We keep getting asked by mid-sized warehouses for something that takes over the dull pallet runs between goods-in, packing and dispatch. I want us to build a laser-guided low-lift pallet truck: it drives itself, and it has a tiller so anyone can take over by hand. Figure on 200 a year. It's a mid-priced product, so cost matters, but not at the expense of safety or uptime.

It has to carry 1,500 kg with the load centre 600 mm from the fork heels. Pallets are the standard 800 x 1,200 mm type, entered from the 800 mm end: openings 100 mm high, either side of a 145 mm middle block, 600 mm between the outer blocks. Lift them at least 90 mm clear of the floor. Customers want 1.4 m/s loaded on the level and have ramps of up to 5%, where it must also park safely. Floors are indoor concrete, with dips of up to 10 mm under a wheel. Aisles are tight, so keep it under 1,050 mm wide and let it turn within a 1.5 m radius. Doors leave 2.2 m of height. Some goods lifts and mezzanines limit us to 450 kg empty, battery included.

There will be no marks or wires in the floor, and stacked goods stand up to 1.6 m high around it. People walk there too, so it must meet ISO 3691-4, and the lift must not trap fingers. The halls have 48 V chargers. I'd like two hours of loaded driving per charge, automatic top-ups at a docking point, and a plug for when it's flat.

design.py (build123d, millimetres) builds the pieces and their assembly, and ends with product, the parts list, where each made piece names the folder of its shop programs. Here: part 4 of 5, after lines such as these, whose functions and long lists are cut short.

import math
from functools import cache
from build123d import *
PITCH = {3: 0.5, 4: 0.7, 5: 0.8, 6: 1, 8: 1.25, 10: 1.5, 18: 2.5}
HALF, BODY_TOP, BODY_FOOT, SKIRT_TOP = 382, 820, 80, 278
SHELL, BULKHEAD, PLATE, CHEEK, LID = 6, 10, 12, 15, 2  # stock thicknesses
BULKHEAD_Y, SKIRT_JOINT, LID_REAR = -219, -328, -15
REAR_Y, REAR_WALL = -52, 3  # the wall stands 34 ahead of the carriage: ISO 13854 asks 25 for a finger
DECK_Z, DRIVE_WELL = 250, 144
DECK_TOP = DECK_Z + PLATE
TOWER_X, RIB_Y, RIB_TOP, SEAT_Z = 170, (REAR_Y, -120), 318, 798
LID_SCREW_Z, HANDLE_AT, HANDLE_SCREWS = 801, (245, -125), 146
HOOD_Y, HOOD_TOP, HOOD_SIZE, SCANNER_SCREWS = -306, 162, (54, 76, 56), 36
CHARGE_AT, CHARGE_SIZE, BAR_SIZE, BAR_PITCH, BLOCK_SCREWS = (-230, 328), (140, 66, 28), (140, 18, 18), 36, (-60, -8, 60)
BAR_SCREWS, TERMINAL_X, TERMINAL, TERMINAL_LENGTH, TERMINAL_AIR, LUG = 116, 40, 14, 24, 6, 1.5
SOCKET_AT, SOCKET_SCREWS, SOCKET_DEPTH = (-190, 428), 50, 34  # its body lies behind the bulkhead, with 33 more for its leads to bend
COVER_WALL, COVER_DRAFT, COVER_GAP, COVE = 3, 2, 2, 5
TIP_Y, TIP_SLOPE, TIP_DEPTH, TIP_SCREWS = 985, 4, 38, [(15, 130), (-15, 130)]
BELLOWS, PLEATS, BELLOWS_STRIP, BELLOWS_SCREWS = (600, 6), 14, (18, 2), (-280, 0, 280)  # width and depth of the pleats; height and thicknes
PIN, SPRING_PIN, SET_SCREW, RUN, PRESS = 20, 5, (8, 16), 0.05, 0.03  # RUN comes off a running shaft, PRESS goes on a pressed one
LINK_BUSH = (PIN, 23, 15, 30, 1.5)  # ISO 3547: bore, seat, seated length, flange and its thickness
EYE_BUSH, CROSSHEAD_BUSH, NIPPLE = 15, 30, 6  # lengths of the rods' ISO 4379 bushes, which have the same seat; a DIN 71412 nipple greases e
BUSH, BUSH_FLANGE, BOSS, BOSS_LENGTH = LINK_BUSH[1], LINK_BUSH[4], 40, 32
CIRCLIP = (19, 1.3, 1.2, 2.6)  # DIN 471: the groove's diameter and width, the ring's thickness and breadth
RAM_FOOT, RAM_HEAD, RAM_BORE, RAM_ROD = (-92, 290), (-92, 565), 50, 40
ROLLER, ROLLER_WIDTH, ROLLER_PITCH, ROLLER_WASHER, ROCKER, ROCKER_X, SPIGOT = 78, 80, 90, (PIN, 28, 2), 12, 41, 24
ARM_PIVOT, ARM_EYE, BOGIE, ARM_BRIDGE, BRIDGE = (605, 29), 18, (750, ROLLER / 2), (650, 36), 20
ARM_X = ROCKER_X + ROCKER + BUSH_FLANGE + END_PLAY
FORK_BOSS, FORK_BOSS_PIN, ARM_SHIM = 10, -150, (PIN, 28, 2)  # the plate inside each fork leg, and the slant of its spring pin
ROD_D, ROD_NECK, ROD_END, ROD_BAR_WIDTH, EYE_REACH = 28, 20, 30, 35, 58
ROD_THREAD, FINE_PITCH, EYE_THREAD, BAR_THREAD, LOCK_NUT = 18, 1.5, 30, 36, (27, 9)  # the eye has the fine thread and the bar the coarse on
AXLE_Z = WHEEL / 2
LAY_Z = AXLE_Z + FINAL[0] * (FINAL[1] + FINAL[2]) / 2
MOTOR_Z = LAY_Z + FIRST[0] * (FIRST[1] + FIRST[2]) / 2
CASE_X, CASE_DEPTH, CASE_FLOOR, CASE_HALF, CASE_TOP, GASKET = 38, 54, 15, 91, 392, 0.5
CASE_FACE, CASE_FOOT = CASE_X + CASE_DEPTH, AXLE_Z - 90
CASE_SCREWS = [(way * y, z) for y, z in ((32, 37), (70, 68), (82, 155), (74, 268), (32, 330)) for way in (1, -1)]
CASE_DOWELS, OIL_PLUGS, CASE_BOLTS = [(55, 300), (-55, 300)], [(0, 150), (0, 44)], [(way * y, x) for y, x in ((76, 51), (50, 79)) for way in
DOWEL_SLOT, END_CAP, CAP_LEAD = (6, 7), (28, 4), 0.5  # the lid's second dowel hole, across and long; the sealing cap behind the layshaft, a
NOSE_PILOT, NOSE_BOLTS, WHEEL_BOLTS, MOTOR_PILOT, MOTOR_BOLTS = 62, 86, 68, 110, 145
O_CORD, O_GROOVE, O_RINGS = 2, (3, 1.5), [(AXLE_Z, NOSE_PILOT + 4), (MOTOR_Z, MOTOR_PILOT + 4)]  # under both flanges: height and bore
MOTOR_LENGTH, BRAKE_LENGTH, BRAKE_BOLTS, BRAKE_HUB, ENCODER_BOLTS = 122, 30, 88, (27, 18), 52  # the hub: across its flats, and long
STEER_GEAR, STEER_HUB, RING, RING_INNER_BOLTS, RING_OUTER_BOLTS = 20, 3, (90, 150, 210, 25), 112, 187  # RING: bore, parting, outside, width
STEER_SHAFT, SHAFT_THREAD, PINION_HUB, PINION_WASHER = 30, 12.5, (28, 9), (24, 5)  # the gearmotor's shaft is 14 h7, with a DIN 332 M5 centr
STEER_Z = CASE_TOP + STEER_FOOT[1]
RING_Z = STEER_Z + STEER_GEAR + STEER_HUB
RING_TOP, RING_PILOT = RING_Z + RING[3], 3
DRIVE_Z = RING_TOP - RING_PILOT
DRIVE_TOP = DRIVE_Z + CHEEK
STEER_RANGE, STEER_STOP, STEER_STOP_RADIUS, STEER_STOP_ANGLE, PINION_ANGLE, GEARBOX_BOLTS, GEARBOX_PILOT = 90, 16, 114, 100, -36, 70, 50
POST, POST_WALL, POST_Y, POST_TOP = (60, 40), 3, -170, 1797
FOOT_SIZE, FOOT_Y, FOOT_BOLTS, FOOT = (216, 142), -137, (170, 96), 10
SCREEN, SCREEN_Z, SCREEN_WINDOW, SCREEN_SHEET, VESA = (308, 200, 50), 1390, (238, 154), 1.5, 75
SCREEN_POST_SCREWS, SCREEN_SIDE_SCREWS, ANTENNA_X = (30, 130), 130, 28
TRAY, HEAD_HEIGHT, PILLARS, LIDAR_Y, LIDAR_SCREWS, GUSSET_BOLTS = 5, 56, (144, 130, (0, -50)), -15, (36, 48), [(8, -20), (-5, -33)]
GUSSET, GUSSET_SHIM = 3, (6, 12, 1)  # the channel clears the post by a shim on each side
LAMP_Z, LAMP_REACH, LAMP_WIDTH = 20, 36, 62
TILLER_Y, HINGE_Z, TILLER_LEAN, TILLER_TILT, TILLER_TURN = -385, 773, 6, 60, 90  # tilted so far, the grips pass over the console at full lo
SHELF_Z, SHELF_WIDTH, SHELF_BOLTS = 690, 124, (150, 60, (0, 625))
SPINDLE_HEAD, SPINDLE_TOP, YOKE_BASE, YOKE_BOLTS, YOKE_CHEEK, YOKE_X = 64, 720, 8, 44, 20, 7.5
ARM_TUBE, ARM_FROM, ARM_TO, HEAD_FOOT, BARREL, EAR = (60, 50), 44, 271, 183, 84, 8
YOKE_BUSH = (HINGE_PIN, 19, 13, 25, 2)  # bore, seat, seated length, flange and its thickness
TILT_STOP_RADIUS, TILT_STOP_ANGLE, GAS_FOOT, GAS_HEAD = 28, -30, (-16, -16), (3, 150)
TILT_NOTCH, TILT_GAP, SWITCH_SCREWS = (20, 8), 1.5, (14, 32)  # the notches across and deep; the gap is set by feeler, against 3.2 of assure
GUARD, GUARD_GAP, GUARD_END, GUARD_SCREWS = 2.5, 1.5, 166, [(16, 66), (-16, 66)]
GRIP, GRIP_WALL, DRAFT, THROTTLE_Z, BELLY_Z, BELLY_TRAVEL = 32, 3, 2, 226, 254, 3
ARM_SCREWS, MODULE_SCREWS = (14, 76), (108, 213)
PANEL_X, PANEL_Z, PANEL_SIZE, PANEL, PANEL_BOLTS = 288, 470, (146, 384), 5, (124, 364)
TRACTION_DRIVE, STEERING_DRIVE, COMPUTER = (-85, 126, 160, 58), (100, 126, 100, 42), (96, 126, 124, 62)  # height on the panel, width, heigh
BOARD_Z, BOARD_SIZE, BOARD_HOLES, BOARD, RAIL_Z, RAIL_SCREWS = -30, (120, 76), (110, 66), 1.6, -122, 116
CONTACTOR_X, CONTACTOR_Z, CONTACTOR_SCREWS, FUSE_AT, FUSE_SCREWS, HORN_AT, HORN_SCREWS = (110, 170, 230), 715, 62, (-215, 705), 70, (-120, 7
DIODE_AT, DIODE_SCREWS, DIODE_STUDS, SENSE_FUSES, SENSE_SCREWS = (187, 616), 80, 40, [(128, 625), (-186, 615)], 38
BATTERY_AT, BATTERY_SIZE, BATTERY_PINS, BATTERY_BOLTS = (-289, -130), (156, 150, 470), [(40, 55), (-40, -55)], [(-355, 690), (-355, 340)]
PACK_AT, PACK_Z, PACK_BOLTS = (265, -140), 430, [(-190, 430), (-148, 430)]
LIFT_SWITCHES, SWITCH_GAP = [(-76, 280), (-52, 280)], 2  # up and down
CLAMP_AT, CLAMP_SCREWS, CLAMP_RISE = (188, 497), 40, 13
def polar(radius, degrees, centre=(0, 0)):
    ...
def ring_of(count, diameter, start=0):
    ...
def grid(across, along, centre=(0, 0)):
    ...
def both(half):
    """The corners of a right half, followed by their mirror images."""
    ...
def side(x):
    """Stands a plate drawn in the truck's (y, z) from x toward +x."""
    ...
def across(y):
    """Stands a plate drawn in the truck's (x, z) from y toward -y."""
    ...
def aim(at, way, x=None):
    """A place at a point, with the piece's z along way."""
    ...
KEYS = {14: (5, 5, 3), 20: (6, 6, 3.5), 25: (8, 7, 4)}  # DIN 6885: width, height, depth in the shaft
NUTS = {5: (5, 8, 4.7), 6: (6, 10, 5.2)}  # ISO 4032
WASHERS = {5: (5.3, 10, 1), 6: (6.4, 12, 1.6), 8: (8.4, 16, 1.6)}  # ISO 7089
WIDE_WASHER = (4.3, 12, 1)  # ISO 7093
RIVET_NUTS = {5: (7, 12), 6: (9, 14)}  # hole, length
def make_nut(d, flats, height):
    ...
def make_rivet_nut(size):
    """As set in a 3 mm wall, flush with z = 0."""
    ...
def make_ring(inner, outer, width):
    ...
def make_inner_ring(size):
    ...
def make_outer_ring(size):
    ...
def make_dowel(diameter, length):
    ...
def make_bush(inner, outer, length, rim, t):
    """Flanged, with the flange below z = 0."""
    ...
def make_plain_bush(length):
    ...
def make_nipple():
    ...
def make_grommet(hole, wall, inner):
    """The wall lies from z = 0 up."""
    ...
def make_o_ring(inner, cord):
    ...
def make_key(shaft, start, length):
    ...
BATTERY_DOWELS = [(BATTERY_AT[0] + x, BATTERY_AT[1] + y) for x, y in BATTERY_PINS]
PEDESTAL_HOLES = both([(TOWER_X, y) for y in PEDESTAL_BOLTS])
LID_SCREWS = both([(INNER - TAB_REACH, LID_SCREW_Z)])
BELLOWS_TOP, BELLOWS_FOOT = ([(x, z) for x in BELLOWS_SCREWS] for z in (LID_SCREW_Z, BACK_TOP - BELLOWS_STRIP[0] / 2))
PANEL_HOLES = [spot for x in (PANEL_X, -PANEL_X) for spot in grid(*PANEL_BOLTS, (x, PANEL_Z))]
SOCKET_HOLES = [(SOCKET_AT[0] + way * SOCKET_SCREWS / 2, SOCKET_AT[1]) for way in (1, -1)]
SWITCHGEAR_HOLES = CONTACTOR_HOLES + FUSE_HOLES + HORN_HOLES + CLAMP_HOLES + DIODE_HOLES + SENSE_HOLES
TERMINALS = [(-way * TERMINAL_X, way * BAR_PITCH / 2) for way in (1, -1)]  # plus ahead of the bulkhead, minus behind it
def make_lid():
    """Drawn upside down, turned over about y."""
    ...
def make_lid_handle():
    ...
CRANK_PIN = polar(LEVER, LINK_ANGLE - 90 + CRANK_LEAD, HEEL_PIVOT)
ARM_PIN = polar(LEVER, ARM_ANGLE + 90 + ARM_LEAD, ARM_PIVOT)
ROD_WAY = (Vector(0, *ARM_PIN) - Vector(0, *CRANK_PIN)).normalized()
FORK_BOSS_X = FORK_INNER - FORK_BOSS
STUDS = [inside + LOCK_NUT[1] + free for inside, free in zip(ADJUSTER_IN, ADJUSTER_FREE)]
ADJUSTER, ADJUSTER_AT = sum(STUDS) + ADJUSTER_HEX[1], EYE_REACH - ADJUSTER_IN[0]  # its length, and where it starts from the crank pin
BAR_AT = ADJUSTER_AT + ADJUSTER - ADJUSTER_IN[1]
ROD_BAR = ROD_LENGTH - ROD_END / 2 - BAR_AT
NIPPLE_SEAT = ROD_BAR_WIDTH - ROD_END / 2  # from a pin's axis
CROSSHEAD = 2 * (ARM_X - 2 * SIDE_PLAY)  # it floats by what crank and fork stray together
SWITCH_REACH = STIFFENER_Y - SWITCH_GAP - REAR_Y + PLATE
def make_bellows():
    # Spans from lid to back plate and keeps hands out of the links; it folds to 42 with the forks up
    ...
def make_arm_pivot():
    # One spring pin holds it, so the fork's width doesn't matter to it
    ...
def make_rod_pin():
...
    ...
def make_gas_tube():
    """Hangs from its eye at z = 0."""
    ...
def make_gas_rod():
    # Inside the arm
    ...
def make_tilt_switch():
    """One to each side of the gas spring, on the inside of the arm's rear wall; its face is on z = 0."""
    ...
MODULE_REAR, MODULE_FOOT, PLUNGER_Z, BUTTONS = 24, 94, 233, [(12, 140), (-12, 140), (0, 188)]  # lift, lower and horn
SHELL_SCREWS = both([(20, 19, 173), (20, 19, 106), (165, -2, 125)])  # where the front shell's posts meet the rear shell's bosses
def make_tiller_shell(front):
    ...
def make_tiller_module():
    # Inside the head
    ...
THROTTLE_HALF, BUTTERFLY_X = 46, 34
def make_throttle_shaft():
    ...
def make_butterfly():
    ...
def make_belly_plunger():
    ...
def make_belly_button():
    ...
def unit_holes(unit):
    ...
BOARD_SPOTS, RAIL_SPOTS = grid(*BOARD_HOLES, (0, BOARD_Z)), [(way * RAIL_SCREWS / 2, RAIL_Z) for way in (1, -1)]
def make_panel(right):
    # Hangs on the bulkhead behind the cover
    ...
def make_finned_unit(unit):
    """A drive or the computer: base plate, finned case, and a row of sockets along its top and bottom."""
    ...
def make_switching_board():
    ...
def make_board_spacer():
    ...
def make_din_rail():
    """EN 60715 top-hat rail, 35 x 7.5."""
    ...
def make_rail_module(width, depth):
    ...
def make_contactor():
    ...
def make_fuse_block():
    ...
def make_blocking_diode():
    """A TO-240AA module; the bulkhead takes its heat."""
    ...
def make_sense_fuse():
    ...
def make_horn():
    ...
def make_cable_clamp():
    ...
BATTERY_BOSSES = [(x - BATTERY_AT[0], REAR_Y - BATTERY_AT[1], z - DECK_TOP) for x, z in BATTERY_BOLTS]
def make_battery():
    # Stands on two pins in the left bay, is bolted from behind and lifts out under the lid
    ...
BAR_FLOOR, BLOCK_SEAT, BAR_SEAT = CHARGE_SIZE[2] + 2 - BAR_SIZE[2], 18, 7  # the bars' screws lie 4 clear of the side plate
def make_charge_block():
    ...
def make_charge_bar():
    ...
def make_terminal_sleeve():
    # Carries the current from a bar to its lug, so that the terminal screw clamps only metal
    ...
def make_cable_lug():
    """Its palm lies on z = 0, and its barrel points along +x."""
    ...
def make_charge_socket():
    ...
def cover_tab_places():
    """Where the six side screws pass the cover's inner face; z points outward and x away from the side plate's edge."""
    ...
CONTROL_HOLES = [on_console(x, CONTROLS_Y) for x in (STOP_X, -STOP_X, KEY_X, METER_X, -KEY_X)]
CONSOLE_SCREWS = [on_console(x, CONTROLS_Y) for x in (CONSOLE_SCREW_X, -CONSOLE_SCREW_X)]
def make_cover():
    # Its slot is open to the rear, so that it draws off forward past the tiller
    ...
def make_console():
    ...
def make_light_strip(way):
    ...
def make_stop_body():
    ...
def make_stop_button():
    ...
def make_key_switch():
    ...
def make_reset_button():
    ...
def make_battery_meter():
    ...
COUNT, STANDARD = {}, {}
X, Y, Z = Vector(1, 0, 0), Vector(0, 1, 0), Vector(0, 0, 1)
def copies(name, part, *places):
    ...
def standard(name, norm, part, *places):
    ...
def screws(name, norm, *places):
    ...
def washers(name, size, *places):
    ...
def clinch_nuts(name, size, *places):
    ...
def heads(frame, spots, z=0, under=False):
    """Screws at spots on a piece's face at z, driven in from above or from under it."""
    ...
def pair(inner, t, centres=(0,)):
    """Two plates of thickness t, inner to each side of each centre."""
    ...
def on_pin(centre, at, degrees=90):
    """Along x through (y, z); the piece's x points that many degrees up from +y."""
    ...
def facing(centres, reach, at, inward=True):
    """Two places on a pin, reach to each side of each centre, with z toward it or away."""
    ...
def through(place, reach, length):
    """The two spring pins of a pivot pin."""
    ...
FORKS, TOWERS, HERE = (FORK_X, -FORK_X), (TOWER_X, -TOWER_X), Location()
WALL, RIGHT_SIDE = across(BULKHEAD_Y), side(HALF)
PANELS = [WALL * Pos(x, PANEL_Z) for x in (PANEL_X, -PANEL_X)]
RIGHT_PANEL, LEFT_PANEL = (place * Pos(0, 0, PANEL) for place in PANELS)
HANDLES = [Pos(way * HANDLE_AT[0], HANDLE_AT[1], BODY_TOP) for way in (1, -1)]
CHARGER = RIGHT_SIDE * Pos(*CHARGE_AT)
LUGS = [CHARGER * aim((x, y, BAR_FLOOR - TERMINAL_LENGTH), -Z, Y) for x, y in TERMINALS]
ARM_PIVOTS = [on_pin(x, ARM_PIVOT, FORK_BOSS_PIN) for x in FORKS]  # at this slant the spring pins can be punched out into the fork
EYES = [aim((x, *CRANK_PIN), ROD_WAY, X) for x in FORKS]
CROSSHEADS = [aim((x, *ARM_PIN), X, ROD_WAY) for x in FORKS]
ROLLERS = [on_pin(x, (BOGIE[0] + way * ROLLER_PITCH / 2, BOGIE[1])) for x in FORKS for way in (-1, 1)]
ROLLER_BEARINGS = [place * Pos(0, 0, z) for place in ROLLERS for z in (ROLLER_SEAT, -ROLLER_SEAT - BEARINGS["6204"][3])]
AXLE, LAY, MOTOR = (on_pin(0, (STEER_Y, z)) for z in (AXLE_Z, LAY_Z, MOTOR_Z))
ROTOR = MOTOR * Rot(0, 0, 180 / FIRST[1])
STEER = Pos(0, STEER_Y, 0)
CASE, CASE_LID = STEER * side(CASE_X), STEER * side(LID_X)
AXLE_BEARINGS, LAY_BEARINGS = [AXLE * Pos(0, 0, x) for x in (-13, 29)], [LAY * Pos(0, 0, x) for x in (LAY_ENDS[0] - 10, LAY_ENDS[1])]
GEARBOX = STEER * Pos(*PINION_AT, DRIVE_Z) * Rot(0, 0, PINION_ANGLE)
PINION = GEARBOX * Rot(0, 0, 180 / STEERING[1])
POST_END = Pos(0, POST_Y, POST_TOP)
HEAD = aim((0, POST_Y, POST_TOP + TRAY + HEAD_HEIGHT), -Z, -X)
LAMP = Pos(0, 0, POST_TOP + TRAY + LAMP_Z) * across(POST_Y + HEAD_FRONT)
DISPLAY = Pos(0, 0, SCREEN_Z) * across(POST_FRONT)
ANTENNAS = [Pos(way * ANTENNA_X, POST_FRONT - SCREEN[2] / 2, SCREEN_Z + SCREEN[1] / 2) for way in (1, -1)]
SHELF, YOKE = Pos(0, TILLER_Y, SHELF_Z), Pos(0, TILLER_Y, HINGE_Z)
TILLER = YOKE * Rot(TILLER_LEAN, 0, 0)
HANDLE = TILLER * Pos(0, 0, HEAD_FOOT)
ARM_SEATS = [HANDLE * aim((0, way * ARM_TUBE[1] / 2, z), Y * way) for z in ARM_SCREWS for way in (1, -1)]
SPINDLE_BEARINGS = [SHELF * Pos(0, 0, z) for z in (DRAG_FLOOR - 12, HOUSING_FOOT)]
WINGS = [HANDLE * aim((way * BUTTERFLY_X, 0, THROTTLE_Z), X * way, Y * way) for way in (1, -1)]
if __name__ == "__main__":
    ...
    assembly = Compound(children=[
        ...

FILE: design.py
        *copies("Eye lock nut", make_nut(ROD_THREAD, *LOCK_NUT), *(place * Pos(0, 0, EYE_REACH) for place in EYES)),  # Eye lock nut
        *copies("Rod lock nut", make_nut(ROD_THREAD, *LOCK_NUT), *(place * Pos(0, 0, BAR_AT - LOCK_NUT[1]) for place in EYES)),  # Rod lock nut
        *copies("Push rod", make_push_rod(), *(aim(Vector(x, *ARM_PIN) - ROD_WAY * ROD_END / 2, -ROD_WAY, X) for x in FORKS)),  # Push rod
        *copies("Crosshead", make_crosshead(), *CROSSHEADS),  # Crosshead
        *copies("Eye bush", make_plain_bush(EYE_BUSH), *facing(FORKS, ROD_BAR_WIDTH / 2, CRANK_PIN)),  # Eye bush
        *copies("Crosshead bush", make_plain_bush(CROSSHEAD_BUSH), *facing(FORKS, CROSSHEAD / 2, ARM_PIN)),  # Crosshead bush
        *copies("Grease nipple", make_nipple(), *(spot for eye, head in zip(EYES, CROSSHEADS) for spot in (eye * aim(Y * NIPPLE_SEAT, Y), head * aim(X * NIPPLE_SEAT, X)))),  # Grease nipple
        *copies("Rod pin", make_rod_pin(), *(on_pin(x, ARM_PIN) for x in FORKS)),  # Rod pin
        *copies("Arm cheek", make_arm_cheek(), *pair(ARM_X, CHEEK, FORKS)),  # Arm cheek
        *copies("Arm bush", make_bush(*LINK_BUSH), *facing(FORKS, ARM_X + CHEEK, ARM_PIVOT)),  # Arm bush
        *copies("Trunnion bush", make_bush(*LINK_BUSH), *facing(FORKS, ARM_X, BOGIE, inward=False)),  # Trunnion bush
        *copies("Arm bridge", make_arm_bridge(), *(on_pin(x - ARM_X, ARM_BRIDGE) for x in FORKS)),  # Arm bridge
        *screws("Bridge screw", "ISO7380 M10x30", *facing(FORKS, ARM_X + CHEEK, ARM_BRIDGE, inward=False)),  # Bridge screw
        *copies("Arm pivot", make_arm_pivot(), *ARM_PIVOTS),  # Arm pivot
        *copies("Arm spring pin", make_dowel(SPRING_PIN, 36), *(through(place, FORK_BOSS_X + FORK_BOSS / 2, 36)[0] for place in ARM_PIVOTS)),  # Arm spring pin
        *copies("Rocker plate", make_rocker_plate(), *(place * Pos(*BOGIE) for place in pair(ROCKER_X, ROCKER, FORKS))),  # Rocker plate
        *copies("Trunnion", make_trunnion(), *facing(FORKS, ROCKER_X, BOGIE, inward=False)),  # Trunnion
        *copies("Roller axle", make_roller_axle(), *ROLLERS),  # Roller axle
        *copies("Axle spring pin", make_dowel(SPRING_PIN, 36), *(spot for place in ROLLERS for spot in through(place, ROCKER_X + ROCKER / 2, 36))),  # Axle spring pin
        *copies("Roller washer", make_ring(*ROLLER_WASHER), *(place * Pos(0, 0, z) for place in ROLLERS for z in (ROCKER_X - ROLLER_WASHER[2], -ROCKER_X))),  # Roller washer
        *copies("Load roller", make_roller(), *ROLLERS),  # Load roller
        *standard("Roller inner ring", "BEARING 6204", make_inner_ring("6204"), *ROLLER_BEARINGS),  # Roller inner ring
        *standard("Roller outer ring", "BEARING 6204", make_outer_ring("6204"), *ROLLER_BEARINGS),  # Roller outer ring
        *copies("Lift cylinder", make_cylinder(), Pos(0, *RAM_FOOT)),  # Lift cylinder
        *copies("Lift ram", make_ram(), Pos(0, *RAM_FOOT)),  # Lift ram
        *copies("Power pack", make_power_pack(), Pos(*PACK_AT, PACK_Z)),  # Power pack
        *screws("Pack bolt", "ISO4762 M10x30", *heads(side(TOWER_X - PLATE / 2), PACK_BOLTS, under=True)),  # Pack bolt
        *copies("Lift switch", make_proximity_switch(SWITCH_REACH), *heads(across(REAR_Y - PLATE), LIFT_SWITCHES)),  # Lift switch

        *copies("Gear case", make_gear_case(), CASE),  # Gear case
        *copies("Case gasket", make_case_gasket(), STEER * side(CASE_FACE)),  # Case gasket
        *copies("Case lid", make_case_lid(), CASE_LID),  # Case lid
        *standard("Case dowel", "ISO2338 6x24", make_dowel(6, 24), *heads(CASE, CASE_DOWELS, CASE_DEPTH - 11)),  # Case dowel
        *screws("Case screw", "ISO10642 M5x25", *heads(CASE_LID, CASE_SCREWS, CHEEK)),  # Case screw
        *copies("Plug seal", make_ring(10.2, 14, 1), *heads(CASE_LID, OIL_PLUGS, CHEEK)),  # Plug seal
        *screws("Oil plug", "ISO7380 M10x12", *heads(CASE_LID, OIL_PLUGS, CHEEK + 1)),  # Oil plug
        *standard("Axle O-ring", f"ORING {O_RINGS[0][1]}x{O_CORD}", make_o_ring(O_RINGS[0][1], O_CORD), CASE * Pos(0, AXLE_Z, O_GROOVE[1] / 2)),  # Axle O-ring
        *standard("Motor O-ring", f"ORING {O_RINGS[1][1]}x{O_CORD}", make_o_ring(O_RINGS[1][1], O_CORD), CASE * Pos(0, MOTOR_Z, O_GROOVE[1] / 2)),  # Motor O-ring
        *copies("Axle housing", make_axle_housing(), AXLE),  # Axle housing
        *screws("Housing bolt", "ISO4762 M8x25", *heads(CASE, NOSE_HOLES, -10, under=True)),  # Housing bolt
        *standard("Axle inner ring", "BEARING 6005", make_inner_ring("6005"), *AXLE_BEARINGS),  # Axle inner ring
        *standard("Axle outer ring", "BEARING 6005", make_outer_ring("6005"), *AXLE_BEARINGS),  # Axle outer ring
        *copies("Shaft seal", make_ring(30, 47, 7), AXLE * Pos(0, 0, -21)),  # Shaft seal
        *copies("Wheel shaft", make_wheel_shaft(), AXLE),  # Wheel shaft
        *copies("Bearing spacer", make_bearing_spacer(), AXLE * Pos(0, 0, -1)),  # Bearing spacer
        *copies("Shim ring", make_ring(25.1, 31, 2), AXLE * Pos(0, 0, 41)),  # Shim ring
        *copies("Wheel key", make_key(*WHEEL_KEY), AXLE),  # Wheel key
        *copies("Wheel gear", make_wheel_gear(), AXLE),  # Wheel gear
        *copies("End washer", make_end_washer(), AXLE * Pos(0, 0, 68)),  # End washer
        *screws("End screw", "ISO10642 M8x20", AXLE * Pos(0, 0, 68 + SHELL)),  # End screw
        *copies("Wheel hub", make_wheel_hub(), AXLE),  # Wheel hub
        *copies("Drive tyre", make_tyre(), AXLE),  # Drive tyre
        *screws("Wheel bolt", "ISO4762 M8x20", *heads(AXLE, ring_of(6, WHEEL_BOLTS), -43, under=True)),  # Wheel bolt
        *copies("Layshaft", make_layshaft(), LAY),  # Layshaft
        *copies("Lay key", make_key(*LAY_KEY), LAY),  # Lay key
        *copies("Lay gear", make_lay_gear(), LAY),  # Lay gear
        *standard("Lay inner ring", "BEARING 6003", make_inner_ring("6003"), *LAY_BEARINGS),  # Lay inner ring
        *standard("Lay outer ring", "BEARING 6003", make_outer_ring("6003"), *LAY_BEARINGS),  # Lay outer ring
        *copies("End cap", make_end_cap(), CASE * Pos(0, LAY_Z, CAP_LEAD)),  # End cap
        *copies("Traction motor", make_traction_motor(), MOTOR),  # Traction motor
        *copies("Traction rotor", make_traction_rotor(), ROTOR),  # Traction rotor
        *copies("Motor key", make_key(*MOTOR_KEY), ROTOR),  # Motor key
        *copies("Motor pinion", make_motor_pinion(), ROTOR),  # Motor pinion
        *screws("Motor bolt", "ISO4762 M8x25", *heads(CASE, MOTOR_HOLES, -12, under=True)),  # Motor bolt
        *copies("Brake", make_brake(), MOTOR),  # Brake
        *copies("Brake key", make_key(*BRAKE_KEY), ROTOR),  # Brake key
        *copies("Brake hub", make_brake_hub(), ROTOR),  # Brake hub
        *copies("Brake disc", make_brake_disc(), ROTOR * Pos(0, 0, MOTOR_REAR - 10.5)),  # Brake disc
        *screws("Brake screw", "ISO4762 M5x35", *heads(MOTOR, ring_of(3, BRAKE_BOLTS, 60), BRAKE_REAR + 6, under=True)),  # Brake screw
        *copies("Encoder", make_encoder(), MOTOR),  # Encoder
        *copies("Encoder disc", make_ring(8, 32, 8), ROTOR * Pos(0, 0, BRAKE_REAR - 12.5)),  # Encoder disc
        *screws("Encoder screw", "ISO4762 M3x10", *heads(MOTOR, ring_of(2, ENCODER_BOLTS, 90), BRAKE_REAR - 3, under=True)),  # Encoder screw
        *copies("Steering gear", make_steering_gear(), STEER * Pos(0, 0, STEER_Z)),  # Steering gear
        *screws("Case bolt", "ISO10642 M10x45", *heads(STEER, [(x, y) for y, x in CASE_BOLTS], STEER_Z + STEER_GEAR)),  # Case bolt
        *screws("Steering dog", "ISO4762 M8x16", *heads(STEER, [(0, STEER_STOP_RADIUS)], STEER_Z + STEER_GEAR)),  # Steering dog
        *copies("Slewing inner ring", make_slewing_inner(), STEER * Pos(0, 0, RING_Z)),  # Slewing inner ring
        *copies("Slewing outer ring", make_slewing_outer(), STEER * Pos(0, 0, RING_Z)),  # Slewing outer ring
        *screws("Inner ring bolt", "ISO4762 M8x35", *heads(STEER, ring_of(12, RING_INNER_BOLTS, 15), RING_TOP - 9)),  # Inner ring bolt
        *screws("Outer ring bolt", "ISO4762 M8x35", *heads(STEER, ring_of(12, RING_OUTER_BOLTS, 15), DRIVE_TOP)),  # Outer ring bolt
        *copies("Drive plate", make_drive_plate(), STEER * Pos(0, 0, DRIVE_Z)),  # Drive plate
        *copies("Steering stop", make_steering_stop(), *heads(STEER, STEER_STOPS, DRIVE_TOP)),  # Steering stop
        *copies("Home switch", make_proximity_switch(30), STEER * Pos(0, STEER_STOP_RADIUS, DRIVE_TOP)),  # Home switch
        *copies("Steering motor", make_steering_gearbox(), GEARBOX),  # Steering motor
        *copies("Steering shaft", make_steering_shaft(), PINION),  # Steering shaft
        *copies("Steering key", make_key(*STEER_KEY), PINION),  # Steering key
        *copies("Steering pinion", make_steering_pinion(), PINION),  # Steering pinion
        *copies("Pinion washer", make_pinion_washer(), *heads(PINION, [(0, 0)], PINION_FOOT, under=True)),  # Pinion washer
        *screws("Pinion screw", "ISO10642 M5x16", *heads(PINION, [(0, 0)], PINION_FOOT - PINION_WASHER[1], under=True)),  # Pinion screw
        *screws("Gearbox screw", "ISO4762 M5x25", *heads(STEER, GEARBOX_HOLES, DRIVE_TOP + 10)),  # Gearbox screw
        *screws("Pedestal bolt", "ISO4762 M10x35", *heads(STEER, PEDESTAL_HOLES, DRIVE_TOP)),  # Pedestal bolt

        *copies("Battery", make_battery(), Pos(*BATTERY_AT, DECK_TOP)),  # Battery
        *standard("Battery pin", "ISO2338 8x24", make_dowel(8, 24), *heads(HERE, BATTERY_DOWELS, DECK_Z)),  # Battery pin
        *screws("Battery bolt", "ISO7380 M8x16", *heads(across(REAR_Y + REAR_WALL), BATTERY_BOLTS, under=True)),  # Battery bolt
        *copies("Drive panel", make_panel(True), PANELS[0]),  # Drive panel
        *copies("Control panel", make_panel(False), PANELS[1]),  # Control panel
        *screws("Panel screw", "ISO4762 M6x12", *heads(WALL, PANEL_HOLES, PANEL)),  # Panel screw
        *copies("Traction drive", make_finned_unit(TRACTION_DRIVE), RIGHT_PANEL),  # Traction drive
        *copies("Steering drive", make_finned_unit(STEERING_DRIVE), RIGHT_PANEL),  # Steering drive
        *screws("Drive screw", "ISO4762 M4x8", *heads(RIGHT_PANEL, unit_holes(TRACTION_DRIVE) + unit_holes(STEERING_DRIVE), 4)),  # Drive screw
        *copies("Computer", make_finned_unit(COMPUTER), LEFT_PANEL),  # Computer
        *screws("Computer screw", "ISO4762 M4x8", *heads(LEFT_PANEL, unit_holes(COMPUTER), 4)),  # Computer screw
        *copies("Board spacer", make_board_spacer(), *heads(LEFT_PANEL, BOARD_SPOTS)),  # Board spacer
        *copies("Switching board", make_switching_board(), LEFT_PANEL * Pos(0, BOARD_Z, 10)),  # Switching board
        *screws("Board screw", "ISO4762 M3x6", *heads(LEFT_PANEL, BOARD_SPOTS, 10 + BOARD)),  # Board screw
        *copies("Mounting rail", make_din_rail(), LEFT_PANEL * Pos(0, RAIL_Z)),  # Mounting rail
        *screws("Rail screw", "ISO7380 M4x5", *heads(LEFT_PANEL, RAIL_SPOTS, 1)),  # Rail screw
        *copies("Safety controller", make_rail_module(67.5, 96), LEFT_PANEL * Pos(-28, RAIL_Z)),  # Safety controller
        *copies("Converter", make_rail_module(54, 90), LEFT_PANEL * Pos(34, RAIL_Z)),  # Converter
        *copies("Contactor", make_contactor(), *(WALL * Pos(x, CONTACTOR_Z) for x in CONTACTOR_X)),  # Contactor
        *copies("Fuse block", make_fuse_block(), WALL * Pos(*FUSE_AT)),  # Fuse block
        *copies("Blocking diode", make_blocking_diode(), WALL * Pos(*DIODE_AT)),  # Blocking diode
        *copies("Sense fuse", make_sense_fuse(), *heads(WALL, SENSE_FUSES)),  # Sense fuse
        *copies("Horn", make_horn(), WALL * Pos(*HORN_AT)),  # Horn
        *copies("Cable clamp", make_cable_clamp(), WALL * Pos(*CLAMP_AT)),  # Cable clamp
        *washers("Switchgear washer", 5, *heads(WALL, SWITCHGEAR_HOLES, 4)),  # Switchgear washer
        *screws("Switchgear screw", "ISO4762 M5x12", *heads(WALL, SWITCHGEAR_HOLES, 4 + WASHERS[5][2])),  # Switchgear screw
        *copies("Charging block", make_charge_block(), CHARGER),  # Charging block
        *copies("Charging bar", make_charge_bar(), *(CHARGER * aim((0, y, BAR_FLOOR), Z, X * x) for x, y in TERMINALS)),  # Charging bar
        *screws("Bar screw", "ISO7380 M5x12", *heads(CHARGER, grid(BAR_SCREWS, BAR_PITCH), BAR_SEAT, under=True)),  # Bar screw
        *copies("Terminal sleeve", make_terminal_sleeve(), *heads(CHARGER, TERMINALS, BAR_FLOOR, under=True)),  # Terminal sleeve
        *copies("Cable lug", make_cable_lug(), *LUGS),  # Cable lug
        *washers("Terminal washer", 6, *(place * Pos(0, 0, LUG) for place in LUGS)),  # Terminal washer
        *screws("Terminal screw", "ISO4762 M6x35", *(place * Pos(0, 0, LUG + WASHERS[6][2]) for place in LUGS)),  # Terminal screw
        *washers("Block washer", 5, *heads(CHARGER, [(y, 0) for y in BLOCK_SCREWS], BLOCK_SEAT)),  # Block washer
        *screws("Block screw", "ISO4762 M5x25", *heads(CHARGER, [(y, 0) for y in BLOCK_SCREWS], BLOCK_SEAT + WASHERS[5][2])),  # Block screw
        *copies("Charging socket", make_charge_socket(), RIGHT_SIDE * Pos(*SOCKET_AT)),  # Charging socket
        *screws("Socket screw", "ISO7380 M4x10", *heads(RIGHT_SIDE, SOCKET_HOLES, 4)),  # Socket screw

        *copies("Post foot", make_post_foot(), Pos(0, FOOT_Y, BODY_TOP - FOOT)),  # Post foot
        *copies("Post", make_post(), Pos(0, POST_Y, BODY_TOP)),  # Post
        *screws("Foot bolt", "ISO10642 M10x25", *heads(HERE, grid(*FOOT_BOLTS, (0, FOOT_Y)), BODY_TOP)),  # Foot bolt
        *copies("Screen back", make_screen_back(), DISPLAY),  # Screen back
        *copies("Screen rivet nut", make_rivet_nut(5), *heads(DISPLAY, grid(*SCREEN_POST_SCREWS))),  # Screen rivet nut
        *clinch_nuts("Screen case nut", 4, *(DISPLAY * aim((x, y, SCREEN_SIDE_Y), X * -x) for x, y in grid(SCREEN_BACK - 2 * LID, SCREEN_SIDE_SCREWS))),  # Screen case nut
        *copies("Screen grommet", make_grommet(22, POST_WALL + LID, 16), DISPLAY * Pos(0, 0, -POST_WALL)),  # Screen grommet
        *screws("Screen post screw", "ISO7380 M5x12", *heads(DISPLAY, grid(*SCREEN_POST_SCREWS), LID)),  # Screen post screw
        *copies("Touch screen", make_touch_screen(), DISPLAY * Pos(0, 0, LID)),  # Touch screen
        *screws("VESA screw", "ISO7380 M4x10", *heads(DISPLAY, grid(VESA, VESA), under=True)),  # VESA screw
        *copies("Screen case", make_screen_case(), DISPLAY * Pos(0, 0, SCREEN[2]) * Rot(0, 180, 0)),  # Screen case
        *screws("Screen case screw", "ISO7380 M4x8", *(DISPLAY * aim((x, y, SCREEN_SIDE_Y), X * x) for x, y in grid(SCREEN[0], SCREEN_SIDE_SCREWS))),  # Screen case screw
        *copies("Antenna", make_antenna(), *ANTENNAS),  # Antenna
        *standard("Antenna nut", "ISO4032 M6", make_nut(*NUTS[6]), *(place * Pos(0, 0, -SCREEN_SHEET) * Rot(180, 0, 0) for place in ANTENNAS)),  # Antenna nut
        *copies("Head gusset", make_gusset(), POST_END),  # Head gusset
        *copies("Head tray", make_head_tray(), POST_END),  # Head tray
        *copies("Gusset rivet nut", make_rivet_nut(6), *(POST_END * place for at in GUSSET_BOLTS for place in facing([0], POST[0] / 2, at, inward=False))),  # Gusset rivet nut
        *copies("Gusset shim", make_ring(*GUSSET_SHIM), *(POST_END * place for at in GUSSET_BOLTS for place in facing([0], POST[0] / 2, at, inward=False))),  # Gusset shim
        *screws("Gusset screw", "ISO4762 M6x20", *(POST_END * place for at in GUSSET_BOLTS for place in facing([0], GUSSET_X, at, inward=False))),  # Gusset screw
        *copies("Head pillar", make_head_pillar(), *heads(POST_END, grid(*PILLARS), TRAY)),  # Head pillar
        *screws("Tray screw", "ISO7380 M5x16", *heads(POST_END, grid(*PILLARS), under=True)),  # Tray screw
        *copies("Head hood", make_head_hood(), HEAD),  # Head hood
        *screws("Hood screw", "ISO7380 M5x10", *heads(HEAD, grid(*PILLARS), under=True)),  # Hood screw
        *copies("Navigation lidar", make_lidar(), HEAD * Pos(0, LIDAR_Y) * Rot(0, 180, 0)),  # Navigation lidar
        *screws("Lidar screw", "ISO4762 M3x8", *heads(HEAD, grid(*LIDAR_SCREWS, (0, LIDAR_Y)), LID)),  # Lidar screw
        *copies("Lamp bracket", make_lamp_bracket(), LAMP),  # Lamp bracket
        *screws("Bracket screw", "ISO4762 M5x12", *heads(LAMP, both([(LAMP_BOLT_X, 0)]), 3)),  # Bracket screw
        *standard("Bracket nut", "ISO4032 M5", make_nut(*NUTS[5]), *heads(LAMP, both([(LAMP_BOLT_X, 0)]), -LID, under=True)),  # Bracket nut
        *copies("Lamp grommet", make_grommet(LAMP_LEAD, LID + 3, 4.6), LAMP * Pos(0, 0, -LID)),  # Lamp grommet
        *copies("Spotlight", make_spotlight(), LAMP * Pos(0, 0, LAMP_REACH)),  # Spotlight
        *screws("Lamp screw", "ISO4762 M6x12", *(LAMP * place for place in facing([0], LAMP_WIDTH / 2 + 3, (0, LAMP_REACH), inward=False))),  # Lamp screw

        *copies("Shelf plate", make_shelf_plate(), WALL),  # Shelf plate
        *copies("Tiller shelf", make_tiller_shelf(), SHELF),  # Tiller shelf
        *screws("Shelf bolt", "ISO4762 M10x20", *heads(WALL, grid(*SHELF_BOLTS), SHELF_PLATE)),  # Shelf bolt
        *copies("Tiller housing", make_tiller_housing(), SHELF),  # Tiller housing
        *standard("Turn stop", "ISO2338 10x26", make_dowel(TURN_POST, 26), *heads(SHELF, HOUSING_STOPS)),  # Turn stop
        *screws("Flange screw", "ISO10642 M6x25", *heads(SHELF, HOUSING_SUNK, FLANGE_TOP)),  # Flange screw
        *standard("Spindle inner ring", "BEARING 6005", make_inner_ring("6005"), *SPINDLE_BEARINGS),  # Spindle inner ring
        *standard("Spindle outer ring", "BEARING 6005", make_outer_ring("6005"), *SPINDLE_BEARINGS),  # Spindle outer ring
        *copies("Wave washer", make_wave_washer(), SHELF * Pos(0, 0, DRAG_FLOOR)),  # Wave washer
        *copies("Friction ring", make_friction_ring(), SHELF * Pos(0, 0, DRAG_Z)),  # Friction ring
        *copies("Tiller spindle", make_tiller_spindle(), SHELF),  # Tiller spindle
        *copies("Turn pin", make_dowel(TURN_PIN, 28), SHELF * on_pin(SPINDLE_HEAD / 2 - 16, (0, TURN_PIN_Z))),  # Turn pin
        *copies("Spindle nut", make_spindle_nut(), SHELF * Pos(0, 0, HOUSING_FOOT)),  # Spindle nut
        *copies("Angle sensor", make_angle_sensor(), SHELF * Pos(0, 0, HOUSING_FOOT)),  # Angle sensor
        *copies("Sensor rotor", make_ring(20, 36, 9), SHELF * Pos(0, 0, HOUSING_FOOT - 24.5)),  # Sensor rotor
        *screws("Sensor screw", "ISO4762 M3x12", *heads(SHELF, SENSOR_SCREWS, HOUSING_FOOT - 6, under=True)),  # Sensor screw
        *copies("Tiller collar", make_tiller_collar(), SHELF),  # Tiller collar
        *screws("Collar screw", "ISO4762 M4x12", *heads(SHELF, COLLAR_SCREWS, COLLAR_SEAT)),  # Collar screw
        *copies("Yoke base", make_yoke_base(), Pos(0, TILLER_Y, SPINDLE_TOP)),  # Yoke base
        *copies("Yoke grommet", make_grommet(12, YOKE_BASE, 9), Pos(0, TILLER_Y, SPINDLE_TOP)),  # Yoke grommet
        *copies("Yoke cheek", make_yoke_cheek(), *(YOKE * place for place in pair(YOKE_X, YOKE_CHEEK))),  # Yoke cheek
        *screws("Yoke screw", "ISO4762 M8x20", *heads(Pos(0, TILLER_Y, YOKE_TOP), ring_of(2, YOKE_BOLTS, 90))),  # Yoke screw
        *copies("Yoke bush", make_bush(*YOKE_BUSH), *(YOKE * place for place in facing([0], YOKE_X + YOKE_CHEEK, (0, 0)))),  # Yoke bush
        *copies("Tiller arm", make_tiller_arm(), TILLER),  # Tiller arm
        *copies("Arm ear", make_arm_ear(), *(TILLER * place for place in pair(ARM_TUBE[0] / 2, EAR))),  # Arm ear
        *copies("Hinge pin", make_hinge_pin(), TILLER * on_pin(-HINGE_HALF, (0, 0))),  # Hinge pin
        *copies("Hinge cap", make_hinge_cap(), *(TILLER * place for place in facing([0], HINGE_HALF, (0, 0), inward=False))),  # Hinge cap
        *washers("Cap washer", 8, *(TILLER * place for place in facing([0], HINGE_HALF + CAP_SEAT, (0, 0), inward=False))),  # Cap washer
        *screws("Cap screw", "ISO7380 M8x20", *(TILLER * place for place in facing([0], HINGE_HALF + CAP_SEAT + WASHERS[8][2], (0, 0), inward=False))),  # Cap screw
        *copies("Tilt stop", make_dowel(8, 75), TILLER * on_pin(-37.5, polar(TILT_STOP_RADIUS, TILT_STOP_ANGLE))),  # Tilt stop
        *copies("Gas spring rod", make_gas_rod(), YOKE * aim((0, *GAS_FOOT), GAS_LINE, X)),  # Gas spring rod
        *copies("Gas spring tube", make_gas_tube(), YOKE * aim(GAS_EYE.position, GAS_LINE, X)),  # Gas spring tube
        *standard("Gas foot pin", "ISO2338 6x50", make_dowel(6, 50), YOKE * on_pin(-25, GAS_FOOT)),  # Gas foot pin
        *standard("Gas head pin", "ISO2338 6x60", make_dowel(6, 60), TILLER * on_pin(-30, GAS_HEAD)),  # Gas head pin
        *copies("Tilt switch", make_tilt_switch(), *(TILLER * Pos(x, 0, z) for x, z in TILT_SWITCHES)),  # Tilt switch
        *copies("Switch washer", make_ring(*WIDE_WASHER), *heads(TILLER * across(ARM_TUBE[1] / 2), SWITCH_HOLES, under=True)),  # Switch washer
        *screws("Switch screw", "ISO7380 M4x10", *heads(TILLER * across(ARM_TUBE[1] / 2), SWITCH_HOLES, -WIDE_WASHER[2], under=True)),  # Switch screw
        *copies("Hinge guard", make_hinge_guard(), TILLER),  # Hinge guard
        *screws("Guard screw", "ISO7380 M4x8", *heads(TILLER * across(-ARM_TUBE[1] / 2), GUARD_SCREWS, GUARD)),  # Guard screw
        *copies("Front shell", make_tiller_shell(True), HANDLE),  # Front shell
        *copies("Rear shell", make_tiller_shell(False), HANDLE),  # Rear shell
        *screws("Shell screw", "TAPPING 3.5x16", *(HANDLE * aim((x, y - GRIP_WALL, z), -Y) for x, y, z in SHELL_SCREWS)),  # Shell screw
        *copies("Arm rivet nut", make_rivet_nut(5), *ARM_SEATS),  # Arm rivet nut
        *screws("Head screw", "ISO7380 M5x16", *(place * Pos(0, 0, GRIP_WALL) for place in ARM_SEATS)),  # Head screw
        *copies("Tiller module", make_tiller_module(), HANDLE),  # Tiller module
        *screws("Module screw", "ISO7380 M4x10", *heads(HANDLE * across(MODULE_REAR + GRIP_WALL), [(0, z) for z in MODULE_SCREWS], under=True)),  # Module screw
        *copies("Throttle shaft", make_throttle_shaft(), HANDLE * on_pin(0, (0, THROTTLE_Z), 0)),  # Throttle shaft
        *copies("Butterfly", make_butterfly(), *WINGS),  # Butterfly
        *screws("Butterfly screw", "ISO4762 M3x12", *(place * Pos(0, 0, THROTTLE_HALF - BUTTERFLY_X + 4) for place in WINGS)),  # Butterfly screw
        *copies("Belly plunger", make_belly_plunger(), HANDLE),  # Belly plunger
        *copies("Belly button", make_belly_button(), HANDLE * Pos(0, 0, BELLY_Z)),  # Belly button
        *screws("Belly screw", "ISO7380 M4x12", HANDLE * Pos(0, 0, BELLY_Z + 11)),  # Belly screw

        *copies("Cover", make_cover(), HERE),  # Cover
        *copies("Console", make_console(), HERE),  # Console
        *screws("Cover screw", "ISO7380 M5x10", *(place * Pos(0, 0, COVER_WALL) for place in cover_tab_places())),  # Cover screw
        *screws("Console screw", "ISO7380 M4x8", *CONSOLE_SCREWS),  # Console screw
        *copies("Right light strip", make_light_strip(1), HERE),  # Right light strip
        *copies("Left light strip", make_light_strip(-1), HERE),  # Left light strip
        *copies("Stop switch", make_stop_body(), *CONTROL_HOLES[:2]),  # Stop switch
        *copies("Stop button", make_stop_button(), *CONTROL_HOLES[:2]),  # Stop button
        *copies("Key switch", make_key_switch(), CONTROL_HOLES[2]),  # Key switch
        *copies("Battery meter", make_battery_meter(), CONTROL_HOLES[3]),  # Battery meter
        *copies("Reset button", make_reset_button(), CONTROL_HOLES[4]),  # Reset button
        *copies("Panel nut", make_ring(22, 29, 7), *(place * Pos(0, 0, -COVER_WALL - 7) for place in CONTROL_HOLES)),  # Panel nut
        *copies("Lid", make_lid(), aim((0, 0, BODY_TOP), -Z, -X)),  # Lid
        *copies("Lid handle", make_lid_handle(), *HANDLES),  # Lid handle
        *clinch_nuts("Handle nut", 4, *(spot for place in HANDLES for spot in heads(place, both([(HANDLE_SCREWS / 2, 0)]), -LID, under=True))),  # Handle nut
        *screws("Handle screw", "ISO7380 M4x8", *(head for place in HANDLES for head in heads(place, both([(HANDLE_SCREWS / 2, 0)]), 3))),  # Handle screw
        *screws("Lid screw", "ISO7380 M5x8", *heads(across(LID_REAR), LID_SCREWS, under=True)),  # Lid screw
        *copies("Bellows", make_bellows(), HERE),  # Bellows
        *clinch_nuts("Bellows nut", 4, *heads(across(LID_REAR - LID), BELLOWS_TOP)),  # Bellows nut
        *screws("Bellows screw", "ISO7380 M4x10", *heads(across(LID_REAR), BELLOWS_TOP, -BELLOWS_STRIP[1], under=True), *heads(across(0), BELLOWS_FOOT, -BELLOWS_STRIP[1], under=True)),  # Bellows screw
    ])

    def every(*names):
        """The copies of pieces; a name with a number stands for itself."""
        return [copy for name in names for copy in ([f"{name}-{k + 1}" for k in range(COUNT[name])] if name in COUNT else [name])]

    def share(k, of, *names):
        """The k-th of so many equal shares of each piece's copies: right then left, or roller by roller."""
        return [copy for name in names for copy in every(name)[k * COUNT[name] // of:(k + 1) * COUNT[name] // of]]

    def some(name, *numbers):
        return [f"{name}-{k}" for k in numbers]

    def joined(how, ones, others):
        """Joins each of ones to its share of others."""
        ones, others = (every(v) if isinstance(v, str) else v for v in (ones, others))
        most = max(len(ones), len(others))
        return [[ones[k * len(ones) // most], others[k * len(others) // most], how] for k in range(most)]

    def put(names, way=None, travel=60, **more):
        step = {"put": every(names) if isinstance(names, str) else every(*names), **more}
        return {**step, "from": [round(v, 5) for v in way], "travel": travel} if way is not None else step

    def each(names, ways, travel=60):
        """One step a copy; the ways repeat."""
        return [put(copy, ways[k % len(ways)], travel) for k, copy in enumerate(every(names) if isinstance(names, str) else names)]

    def group(name, *steps):
        return {"group": name, "steps": list(steps)}

    def axis_of(place, k=2):
        plane = Plane(place)
        return (plane.x_dir, plane.y_dir, plane.z_dir)[k]

    def made(folder, material, finish, **more):
        return {"folder": folder, "material": material, "finish": finish, **more}

    def bought(what, finish, grams, material="steel", **more):
        return {"bought": what, "finish": finish, "material": material, "grams": grams, **more}

    def threads(d, spots, way, depth, pitch=None, male=False):
        return [{"male": male, "d": d, "pitch": pitch or PITCH[d], "from": list(spot), "to": list(Vector(spot) + way * depth)} for spot in spots]

    def at_z(spots, z):
        return [(x, y, z) for x, y in spots]

    def hinge(name, on, moves, at, axis=X, **more):
        return {"name": name, "type": "hinge", "on": on, "moves": moves, "at": list(at), "axis": list(axis), **more}

    def slide(name, on, moves, at, axis, span, **more):
        return {**hinge(name, on, moves, at, axis, range=span, **more), "type": "slide"}

    def loop(a, b, at):
        return {"between": [a, b], "at": list(at), "axis": [1, 0, 0]}

    S235, S355, DC01, C45, ALLOY, FREE = "mild steel S235", "structural steel S355", "steel DC01", "steel C45", "alloy steel 42CrMo4", "free-cutting steel 11SMnPb30"
    ALUMINIUM, BLACK, GREY, ZINC, DARK, NYLON, RED = "aluminium 6061-T6", "#1c1c1e paint", "#2e3033 paint", "zinc steel", "blackened steel", "#202022 plastic", "#c8202c plastic"
    MADE = {
        (S235, BLACK): ["Right side plate", "Left side plate", "Skirt", "Castor plate", "Bulkhead", "Rear wall", "Post seat", "Bumper ledge", "Cover tab", "Console tab", "Bumper", "Post foot", "Post",
                        "Head gusset", "Head tray", "Lamp bracket", "Shelf plate", "Tiller shelf", "Yoke base", "Yoke cheek", "Tiller arm", "Arm ear", "Conduit"],
        (S355, BLACK): ["Deck", "Tower", "Crank hanger", "Pivot boss", "Rib", "Foot lug", "Back plate", "Fork", "Fork tip", "Fork boss", "Heel lug", "Link lug", "Ram lug", "Crank cheek", "Torque tube", "Upper link",
                        "Arm cheek", "Drive plate", "Pedestal", "Back stiffener"],
        (DC01, BLACK): ["Scanner hood", "Lid", "Screen back", "Screen case", "Head hood"],
        (S355, ZINC): ["Push rod", "Crosshead", "Rod eye", "Rocker plate", "Trunnion", "End washer", "Pinion washer"],
        (C45, ZINC): ["Rod adjuster"],
        (ALLOY, DARK): ["Pivot pin", "Cylinder pin", "Heel pin", "Crank pin", "Rod pin", "Arm pivot", "Roller axle", "Wheel shaft", "Hinge pin", "Steering stop"],
        ("case-hardening steel 16MnCr5", "steel"): ["Wheel gear", "Layshaft", "Lay gear", "Motor pinion", "Steering pinion"],
        (C45, DARK): ["Axle housing", "Wheel hub", "Steering gear", "Tiller spindle"],
        (FREE, ZINC): ["Arm bridge", "Head pillar", "Bearing spacer"],
        (ALUMINIUM, "aluminium"): ["Gear case", "Case lid", "Drive panel", "Control panel", "Tiller housing"],
        ("PA6-GF30", NYLON): ["Front shell", "Rear shell"],
        ("ABS", NYLON): ["Tiller collar"],
        ("PA12", NYLON): ["Hinge cap", "Hinge guard"],
        ("PA12", RED): ["Butterfly", "Belly button"],
        ("spring steel", "#2050a0 paint"): ["Castor spring"],
        ("rubber NBR", "black rubber"): ["Case gasket"],
        ("acetal (POM)", NYLON): ["Charging block", "Friction ring"],
        ("copper", "copper"): ["Charging bar", "Terminal sleeve"],
        ("FR4", "#1f6b35 plastic"): ["Switching board"],
        ("ABS", "#6cc030 plastic"): ["Cover", "Console"],
    }
    PIECES = {name: made(name.lower().replace(" ", "_"), *stuff) for stuff, names in MADE.items() for name in names}
    PIECES["Push rod"]["threads"] = threads(ROD_THREAD, [(0, 0, ROD_BAR)], -Z, BAR_THREAD)
    PIECES["Rod eye"]["threads"] = threads(ROD_THREAD, [(0, 0, EYE_REACH)], -Z, EYE_THREAD, FINE_PITCH) + threads(NIPPLE, [(0, NIPPLE_SEAT, 0)], -Y, NIPPLE_SEAT - BUSH / 2)
    PIECES["Rod adjuster"]["threads"] = (threads(ROD_THREAD, [(0, 0, 0)], Z, STUDS[0] - 2 * FINE_PITCH, FINE_PITCH, male=True)
                                         + threads(ROD_THREAD, [(0, 0, ADJUSTER)], -Z, STUDS[1] - 2 * PITCH[ROD_THREAD], male=True))

    CASTOR = "swivel castor 100 x 40 with swing arm, polyurethane, 400 kg, for a 38 mm spring"
    CYLINDER = "single-acting hydraulic cylinder 50/40 x 120, 16 MPa, with burst valve"
    SERVO = "servo motor 48 V 1500 W, 4.8 N m at 3000 rpm, 130 flange, with shaft seal"
    BRAKE, ENCODER = "spring-applied disc brake 24 V 20 W, 11 N m", "hollow-shaft sine-cosine safety encoder 5 V, 1024 lines, PL d"
    SLEWING = "crossed-roller slewing ring 90 x 210 x 25, sealed"
    GEARMOTOR = "servo motor 48 V 200 W with absolute safety encoder, PL d, and 50:1 planetary gearbox"
    SENSOR, GAS = "hollow-shaft absolute angle sensor 5 V, two opposed channels of 0.5 to 4.5 V", "gas spring 6/15, 350 N, stroke 40, with spacer eyes"
    MODULE = "tiller control module 24 V: sprung throttle, two-channel belly switch, lift, lower and horn keys"
    STOP = "emergency stop switch 22 mm, 40 mm mushroom, two break contacts 24 V 3 A"
    PANEL_THREAD = threads(22, [(0, 0, 0)], -Z, 18, 1, male=True)
    PIECES |= STANDARD | {
        **{name: bought("flanged bush ISO 3547 20 x 23 x 16.5, steel with PTFE lining, runs dry, 140 MPa", "steel", 16) for name in ("Boss bush", "Crank bush", "Arm bush", "Trunnion bush")},
        **{name: bought(f"bush ISO 4379 {PIN} x {BUSH} x {length}, aluminium bronze CuAl10Ni with grease grooves", "bronze", round(0.76 * length), "aluminium bronze") for name, length in (("Eye bush", EYE_BUSH), ("Crosshead bush", CROSSHEAD_BUSH))},  # the rated load gives 50 and 25 MPa
        "Grease nipple": bought("grease nipple DIN 71412 A M6", ZINC, 2, threads=threads(NIPPLE, [(0, 0, 0)], -Z, 5.5, male=True)),
        "Eye lock nut": bought("thin nut ISO 8675 M18 x 1.5", ZINC, 27, threads=threads(ROD_THREAD, [(0, 0, 0)], Z, LOCK_NUT[1], FINE_PITCH)),
        "Rod lock nut": bought("thin nut ISO 4035 M18", ZINC, 27, threads=threads(ROD_THREAD, [(0, 0, 0)], Z, LOCK_NUT[1])),
        "Yoke bush": bought("flanged bronze bush 16 x 19 x 15", "bronze", 14, "phosphor bronze"),
        **{name: bought("spring pin ISO 8752 5 x 36", DARK, 4, "spring steel") for name in ("Pivot spring pin", "Axle spring pin", "Arm spring pin")},
        **{f"{name} circlip": bought(f"circlip DIN 471 {PIN} x {CIRCLIP[2]}", DARK, 1.5, "spring steel", flexible=True) for name in ("Cylinder", "Heel")},
        **{name: bought("shim ring DIN 988 20 x 28 x 1", "steel", 2.4) for name in ("Side shim", "Eye shim")},  # picked at assembly, 0.2 to 2 thick
        "Gusset shim": bought("shim ring DIN 988 6 x 12 x 1", "steel", 0.7),  # picked likewise
        **{name: bought("support ring DIN 988 20 x 28 x 2", "steel", 4.7) for name in ("Roller washer", "Arm shim")},
        "Switch washer": bought("large washer ISO 7093 M4", ZINC, 0.8),
        "Wave washer": bought("wave spring washer 52 x 61 x 0.6, 4 waves, 4.7 free, 200 N at 3", DARK, 3.8, "spring steel", flexible=True),
        "Cable lug": bought("tube cable lug 10 mm2, M6, tinned", "nickel", 7, "copper"),
        "Cable clamp": bought("cable clamp for 4, 5 and 11 mm leads", NYLON, 11, "PA6"),
        **{name: bought(f"parallel key DIN 6885 A {KEYS[shaft][0]} x {KEYS[shaft][1]} x {length}", "steel", round(make_key(shaft, 0, length).volume * 0.00785)) for name, (shaft, _, length) in (("Wheel key", WHEEL_KEY), ("Lay key", LAY_KEY), ("Motor key", MOTOR_KEY), ("Brake key", BRAKE_KEY), ("Steering key", STEER_KEY))},
        **{f"{name} grommet": bought(f"rubber grommet for a {hole} mm hole", "black rubber", 1, "rubber EPDM") for name, hole in (("Scanner", 14), ("Riser", 14), ("Deck", 18), ("Heel", 12), ("Yoke", 12), ("Screen", 22), ("Lamp", LAMP_LEAD))},
        "Conduit bush": bought("rubber cable bush for 8 x 8 tube", "black rubber", 0.4, "rubber EPDM"),
        "Tube plug": bought("ribbed plug for 42 x 5 tube", NYLON, 6, "PP"),
        **{name: bought(f"blind rivet nut M{size}, flush head", ZINC, 2, set=True, threads=threads(size, [(0, 0, -size)], -Z, RIVET_NUTS[size][1] - size)) for name, size in (("Screen rivet nut", 5), ("Gusset rivet nut", 6), ("Arm rivet nut", 5))},
        "Turn pin": bought("hardened dowel pin ISO 8734 8 x 28", "steel", 11, "hardened steel"),
        "Tilt stop": bought("hardened dowel pin ISO 8734 8 x 75", "steel", 30, "hardened steel"),
        "Plug seal": bought("copper sealing ring DIN 7603 A 10 x 14 x 1", "copper", 0.6, "copper"),
        "Shim ring": bought("support ring DIN 988 25 x 31 x 2", "steel", 4),
        "Shaft seal": bought("radial shaft seal 30 x 47 x 7, NBR", "black rubber", 14, "rubber NBR"),
        "End cap": bought("gearbox sealing cap {} x {}, NBR on a steel cup".format(*END_CAP), "black rubber", 6, "rubber NBR"),
        "Drive tyre": bought("press-on polyurethane tyre 230 x 70 with siped tread, on a 160 steel band", "#b5642a plastic", 3200),
        "Load roller": bought("polyurethane load roller 78 x 80 on a steel core, for 6204 bearings", "#c98f6a plastic", 900),
        "Castor top": bought(CASTOR, ZINC, 1050),
        "Castor fork": bought(CASTOR, ZINC, 1000),
        "Castor arm": bought(CASTOR, ZINC, 550),
        "Castor wheel": bought(CASTOR, "#b5642a plastic", 1000),
        "Lift cylinder": bought(CYLINDER, BLACK, 2600),
        "Lift ram": bought(CYLINDER, "chrome", 2400),
        "Power pack": bought("hydraulic power pack 48 V 800 W, 1.0 cc pump, 1 l tank, check, relief and 24 V lowering valves", "#54585e paint", 9500, threads=threads(10, [(PACK_FACE, y - PACK_AT[1], z - PACK_Z) for y, z in PACK_BOLTS], X, 20)),
        "Lift switch": bought("inductive proximity switch M12, 24 V, 4 mm reach", "nickel", 30, threads=threads(12, [(0, 0, 0)], -Z, SWITCH_REACH, 1, male=True)),
        "Home switch": bought("inductive proximity switch M12, 24 V, 4 mm reach", "nickel", 30, threads=threads(12, [(0, 0, 0)], -Z, 30, 1, male=True)),
        "Traction motor": bought(SERVO, GREY, 5200, threads=threads(5, at_z(ring_of(3, BRAKE_BOLTS, 60), MOTOR_REAR), Z, 12)),
        "Traction rotor": bought(SERVO, "steel", 2300),
        "Brake": bought(BRAKE, ZINC, 1200, threads=threads(3, at_z(ring_of(2, ENCODER_BOLTS, 90), BRAKE_REAR), Z, 8)),
        "Brake disc": bought(BRAKE, "steel", 150),
        "Brake hub": bought("hexagon hub 27 for the disc brake, bore 14 H7 with keyway", "steel", 66),
        "Encoder": bought(ENCODER, NYLON, 50, "PBT-GF30"),
        "Encoder disc": bought(ENCODER, "aluminium", 12, "aluminium"),
        "Slewing inner ring": bought(SLEWING, "steel", 2000),
        "Slewing outer ring": bought(SLEWING, "steel", 2900, threads=threads(8, at_z(ring_of(12, RING_OUTER_BOLTS, 15), RING[3]), -Z, RING[3])),
        "Steering motor": bought(GEARMOTOR, GREY, 2100),
        "Steering shaft": bought(GEARMOTOR, "steel", 300, threads=threads(5, [(0, 0, SHAFT_END)], Z, SHAFT_THREAD)),
        "Corner scanner": bought("safety laser scanner 24 V 4 W, 270 degrees, switchable fields", NYLON, 250, "PC", threads=threads(4, at_z(ring_of(2, SCANNER_SCREWS, 90), 0), -Z, 10)),
        "Safety edge": bought("rubber safety edge 28 x 28 with contact strip, 24 V", "black rubber", 900, "rubber EPDM"),
        "Edge return": bought("mitred end of the rubber safety edge 28 x 28, with its corner connector", "black rubber", 50, "rubber EPDM"),
        "Tip sensor": bought("safety distance sensor 24 V, infrared, 2 m, PL d, two safe outputs", NYLON, 60, "ABS", threads=threads(4, [(x, 0, 0) for x, _ in TIP_SCREWS], -Z, 10)),
        "Battery": bought("lithium iron phosphate battery 51.2 V 40 Ah with protection, thermistor and plug", "#2c4f86 paint", 25000, threads=threads(8, BATTERY_BOSSES, -Y, 16)),
        "Traction drive": bought("servo drive 48 V, 40 A, 100 A peak, with precharge input and two-channel safe torque off", "aluminium", 1400, "aluminium"),
        "Steering drive": bought("servo drive 48 V, 10 A, 20 A peak, with precharge input and two-channel safe torque off", "aluminium", 600, "aluminium"),
        "Computer": bought("navigation computer 24 V 30 W with inertial sensor", GREY, 1100, "aluminium"),
        "Safety controller": bought("configurable safety controller 24 V, PL d, with two encoder inputs, two analogue inputs and six safe outputs 2 A, clips on 35 mm rail", "#e3b80e plastic", 450, "PA6"),
        "Converter": bought("isolated converter 48 V to 24 V 240 W, clips on 35 mm rail", "#8c9096 plastic", 550, "PA6"),
        "Mounting rail": bought("top-hat rail EN 60715 35 x 7.5 x 130", ZINC, 45),
        "Contactor": bought("contactor 48 V 150 A with mirror contact, coil 24 V", NYLON, 400, "PBT-GF30"),
        "Fuse block": bought("fuse holder with 80 A and 10 A fuses and negative bar, 80 V", NYLON, 180, "PBT-GF30"),
        "Blocking diode": bought("rectifier diode module 100 A 800 V, TO-240AA, insulated base", NYLON, 95, "PBT-GF30"),  # 36 W at 40 A
        "Sense fuse": bought("fuse holder with 1 A blade fuse, 80 V", NYLON, 10, "PA6"),
        "Horn": bought("voice horn 24 V 5 W", NYLON, 120, "ABS"),
        "Board spacer": bought("hexagon spacer M3 x 10, male and female", "brass", 2, "brass", threads=threads(3, [(0, 0, 0)], -Z, 4.5, male=True) + threads(3, [(0, 0, 10)], -Z, 7)),
        "Charging socket": bought("touch-proof charging socket 58 V 80 A with pilot contact and flap", "#c9c9c4 plastic", 90, "PA6"),
        "Touch screen": bought("10.4 inch touch screen with radio 24 V 10 W, VESA 75", "#101114 plastic", 1100, "PC", threads=threads(4, at_z(grid(VESA, VESA), 0), Z, 10)),
        "Antenna": bought("rod antenna 2.4 and 5 GHz", NYLON, 12, "ABS", threads=threads(6, [(0, 0, 0)], -Z, 9, male=True)),
        "Navigation lidar": bought("multi-line lidar 24 V 7 W, 360 degrees", "#17191c plastic", 270, "aluminium", threads=threads(3, at_z(grid(*LIDAR_SCREWS), 0), Z, 8)),
        "Spotlight": bought("blue warning spotlight, LED, 24 V 6 W", BLACK, 220, "aluminium", threads=[t for way in (1, -1) for t in threads(6, [(way * LAMP_WIDTH / 2, 0, 0)], X * -way, 12)]),
        "Spindle nut": bought("shaft nut M24 x 1.5, self-locking", DARK, 28, threads=threads(24, [(0, 0, 0)], -Z, 9, 1.5)),
        "Angle sensor": bought(SENSOR, NYLON, 60, "PBT-GF30"),
        "Sensor rotor": bought(SENSOR, "aluminium", 15, "aluminium"),
        "Gas spring tube": bought(GAS, BLACK, 70),
        "Gas spring rod": bought(GAS, "chrome", 25),
        "Tilt switch": bought("inductive proximity sensor 24 V, flush, 4 mm reach, on when it sees metal", NYLON, 20, "PA6", threads=threads(4, [(0, ARM_TUBE[1] / 2 - 3, z) for z in SWITCH_SCREWS], -Y, 8)),
        "Tiller module": bought(MODULE, "#55585c plastic", 160, "PA6", threads=threads(4, [(0, MODULE_REAR, z) for z in MODULE_SCREWS], -Y, 8)),
        "Throttle shaft": bought(MODULE, "steel", 35, threads=[t for way in (1, -1) for t in threads(3, [(0, 0, way * THROTTLE_HALF)], Z * -way, 10)]),
        "Belly plunger": bought(MODULE, "steel", 15, threads=threads(4, [(0, 0, BELLY_Z + 6)], -Z, 10)),
        "Right light strip": bought("self-adhesive LED signal strip in silicone 24 V 3 W, right", "#c4c0b4 plastic", 25, "silicone"),
        "Left light strip": bought("self-adhesive LED signal strip in silicone 24 V 3 W, left", "#c4c0b4 plastic", 25, "silicone"),
        "Stop switch": bought(STOP, "#e3c21a plastic", 40, "PA6", threads=PANEL_THREAD),
        "Stop button": bought(STOP, "#d42a26 plastic", 15, "PA6"),
        "Key switch": bought("key switch 22 mm, off, manual and automatic, 60 V 10 A", NYLON, 50, "PA6", threads=PANEL_THREAD),
        "Battery meter": bought("battery meter 48 V for a 22 mm hole", "#3b3f42 plastic", 30, "ABS", threads=PANEL_THREAD),
        "Reset button": bought("flush push button 22 mm, one make contact 24 V 3 A", NYLON, 20, "PA6", threads=PANEL_THREAD),
        "Panel nut": bought("panel nut M22 x 1", NYLON, 3, "PA6", threads=threads(22, [(0, 0, 0)], Z, 7, 1)),
        "Lid handle": bought("recessed pull handle 160 x 48", NYLON, 35, "ABS"),
        "Bellows": bought("flat pleated bellows 600 wide, 25 to 165 long, coated fabric with aluminium end strips", "black rubber", 190, "fabric", flexible=True),
    }

    SIDES = ("right", "left")
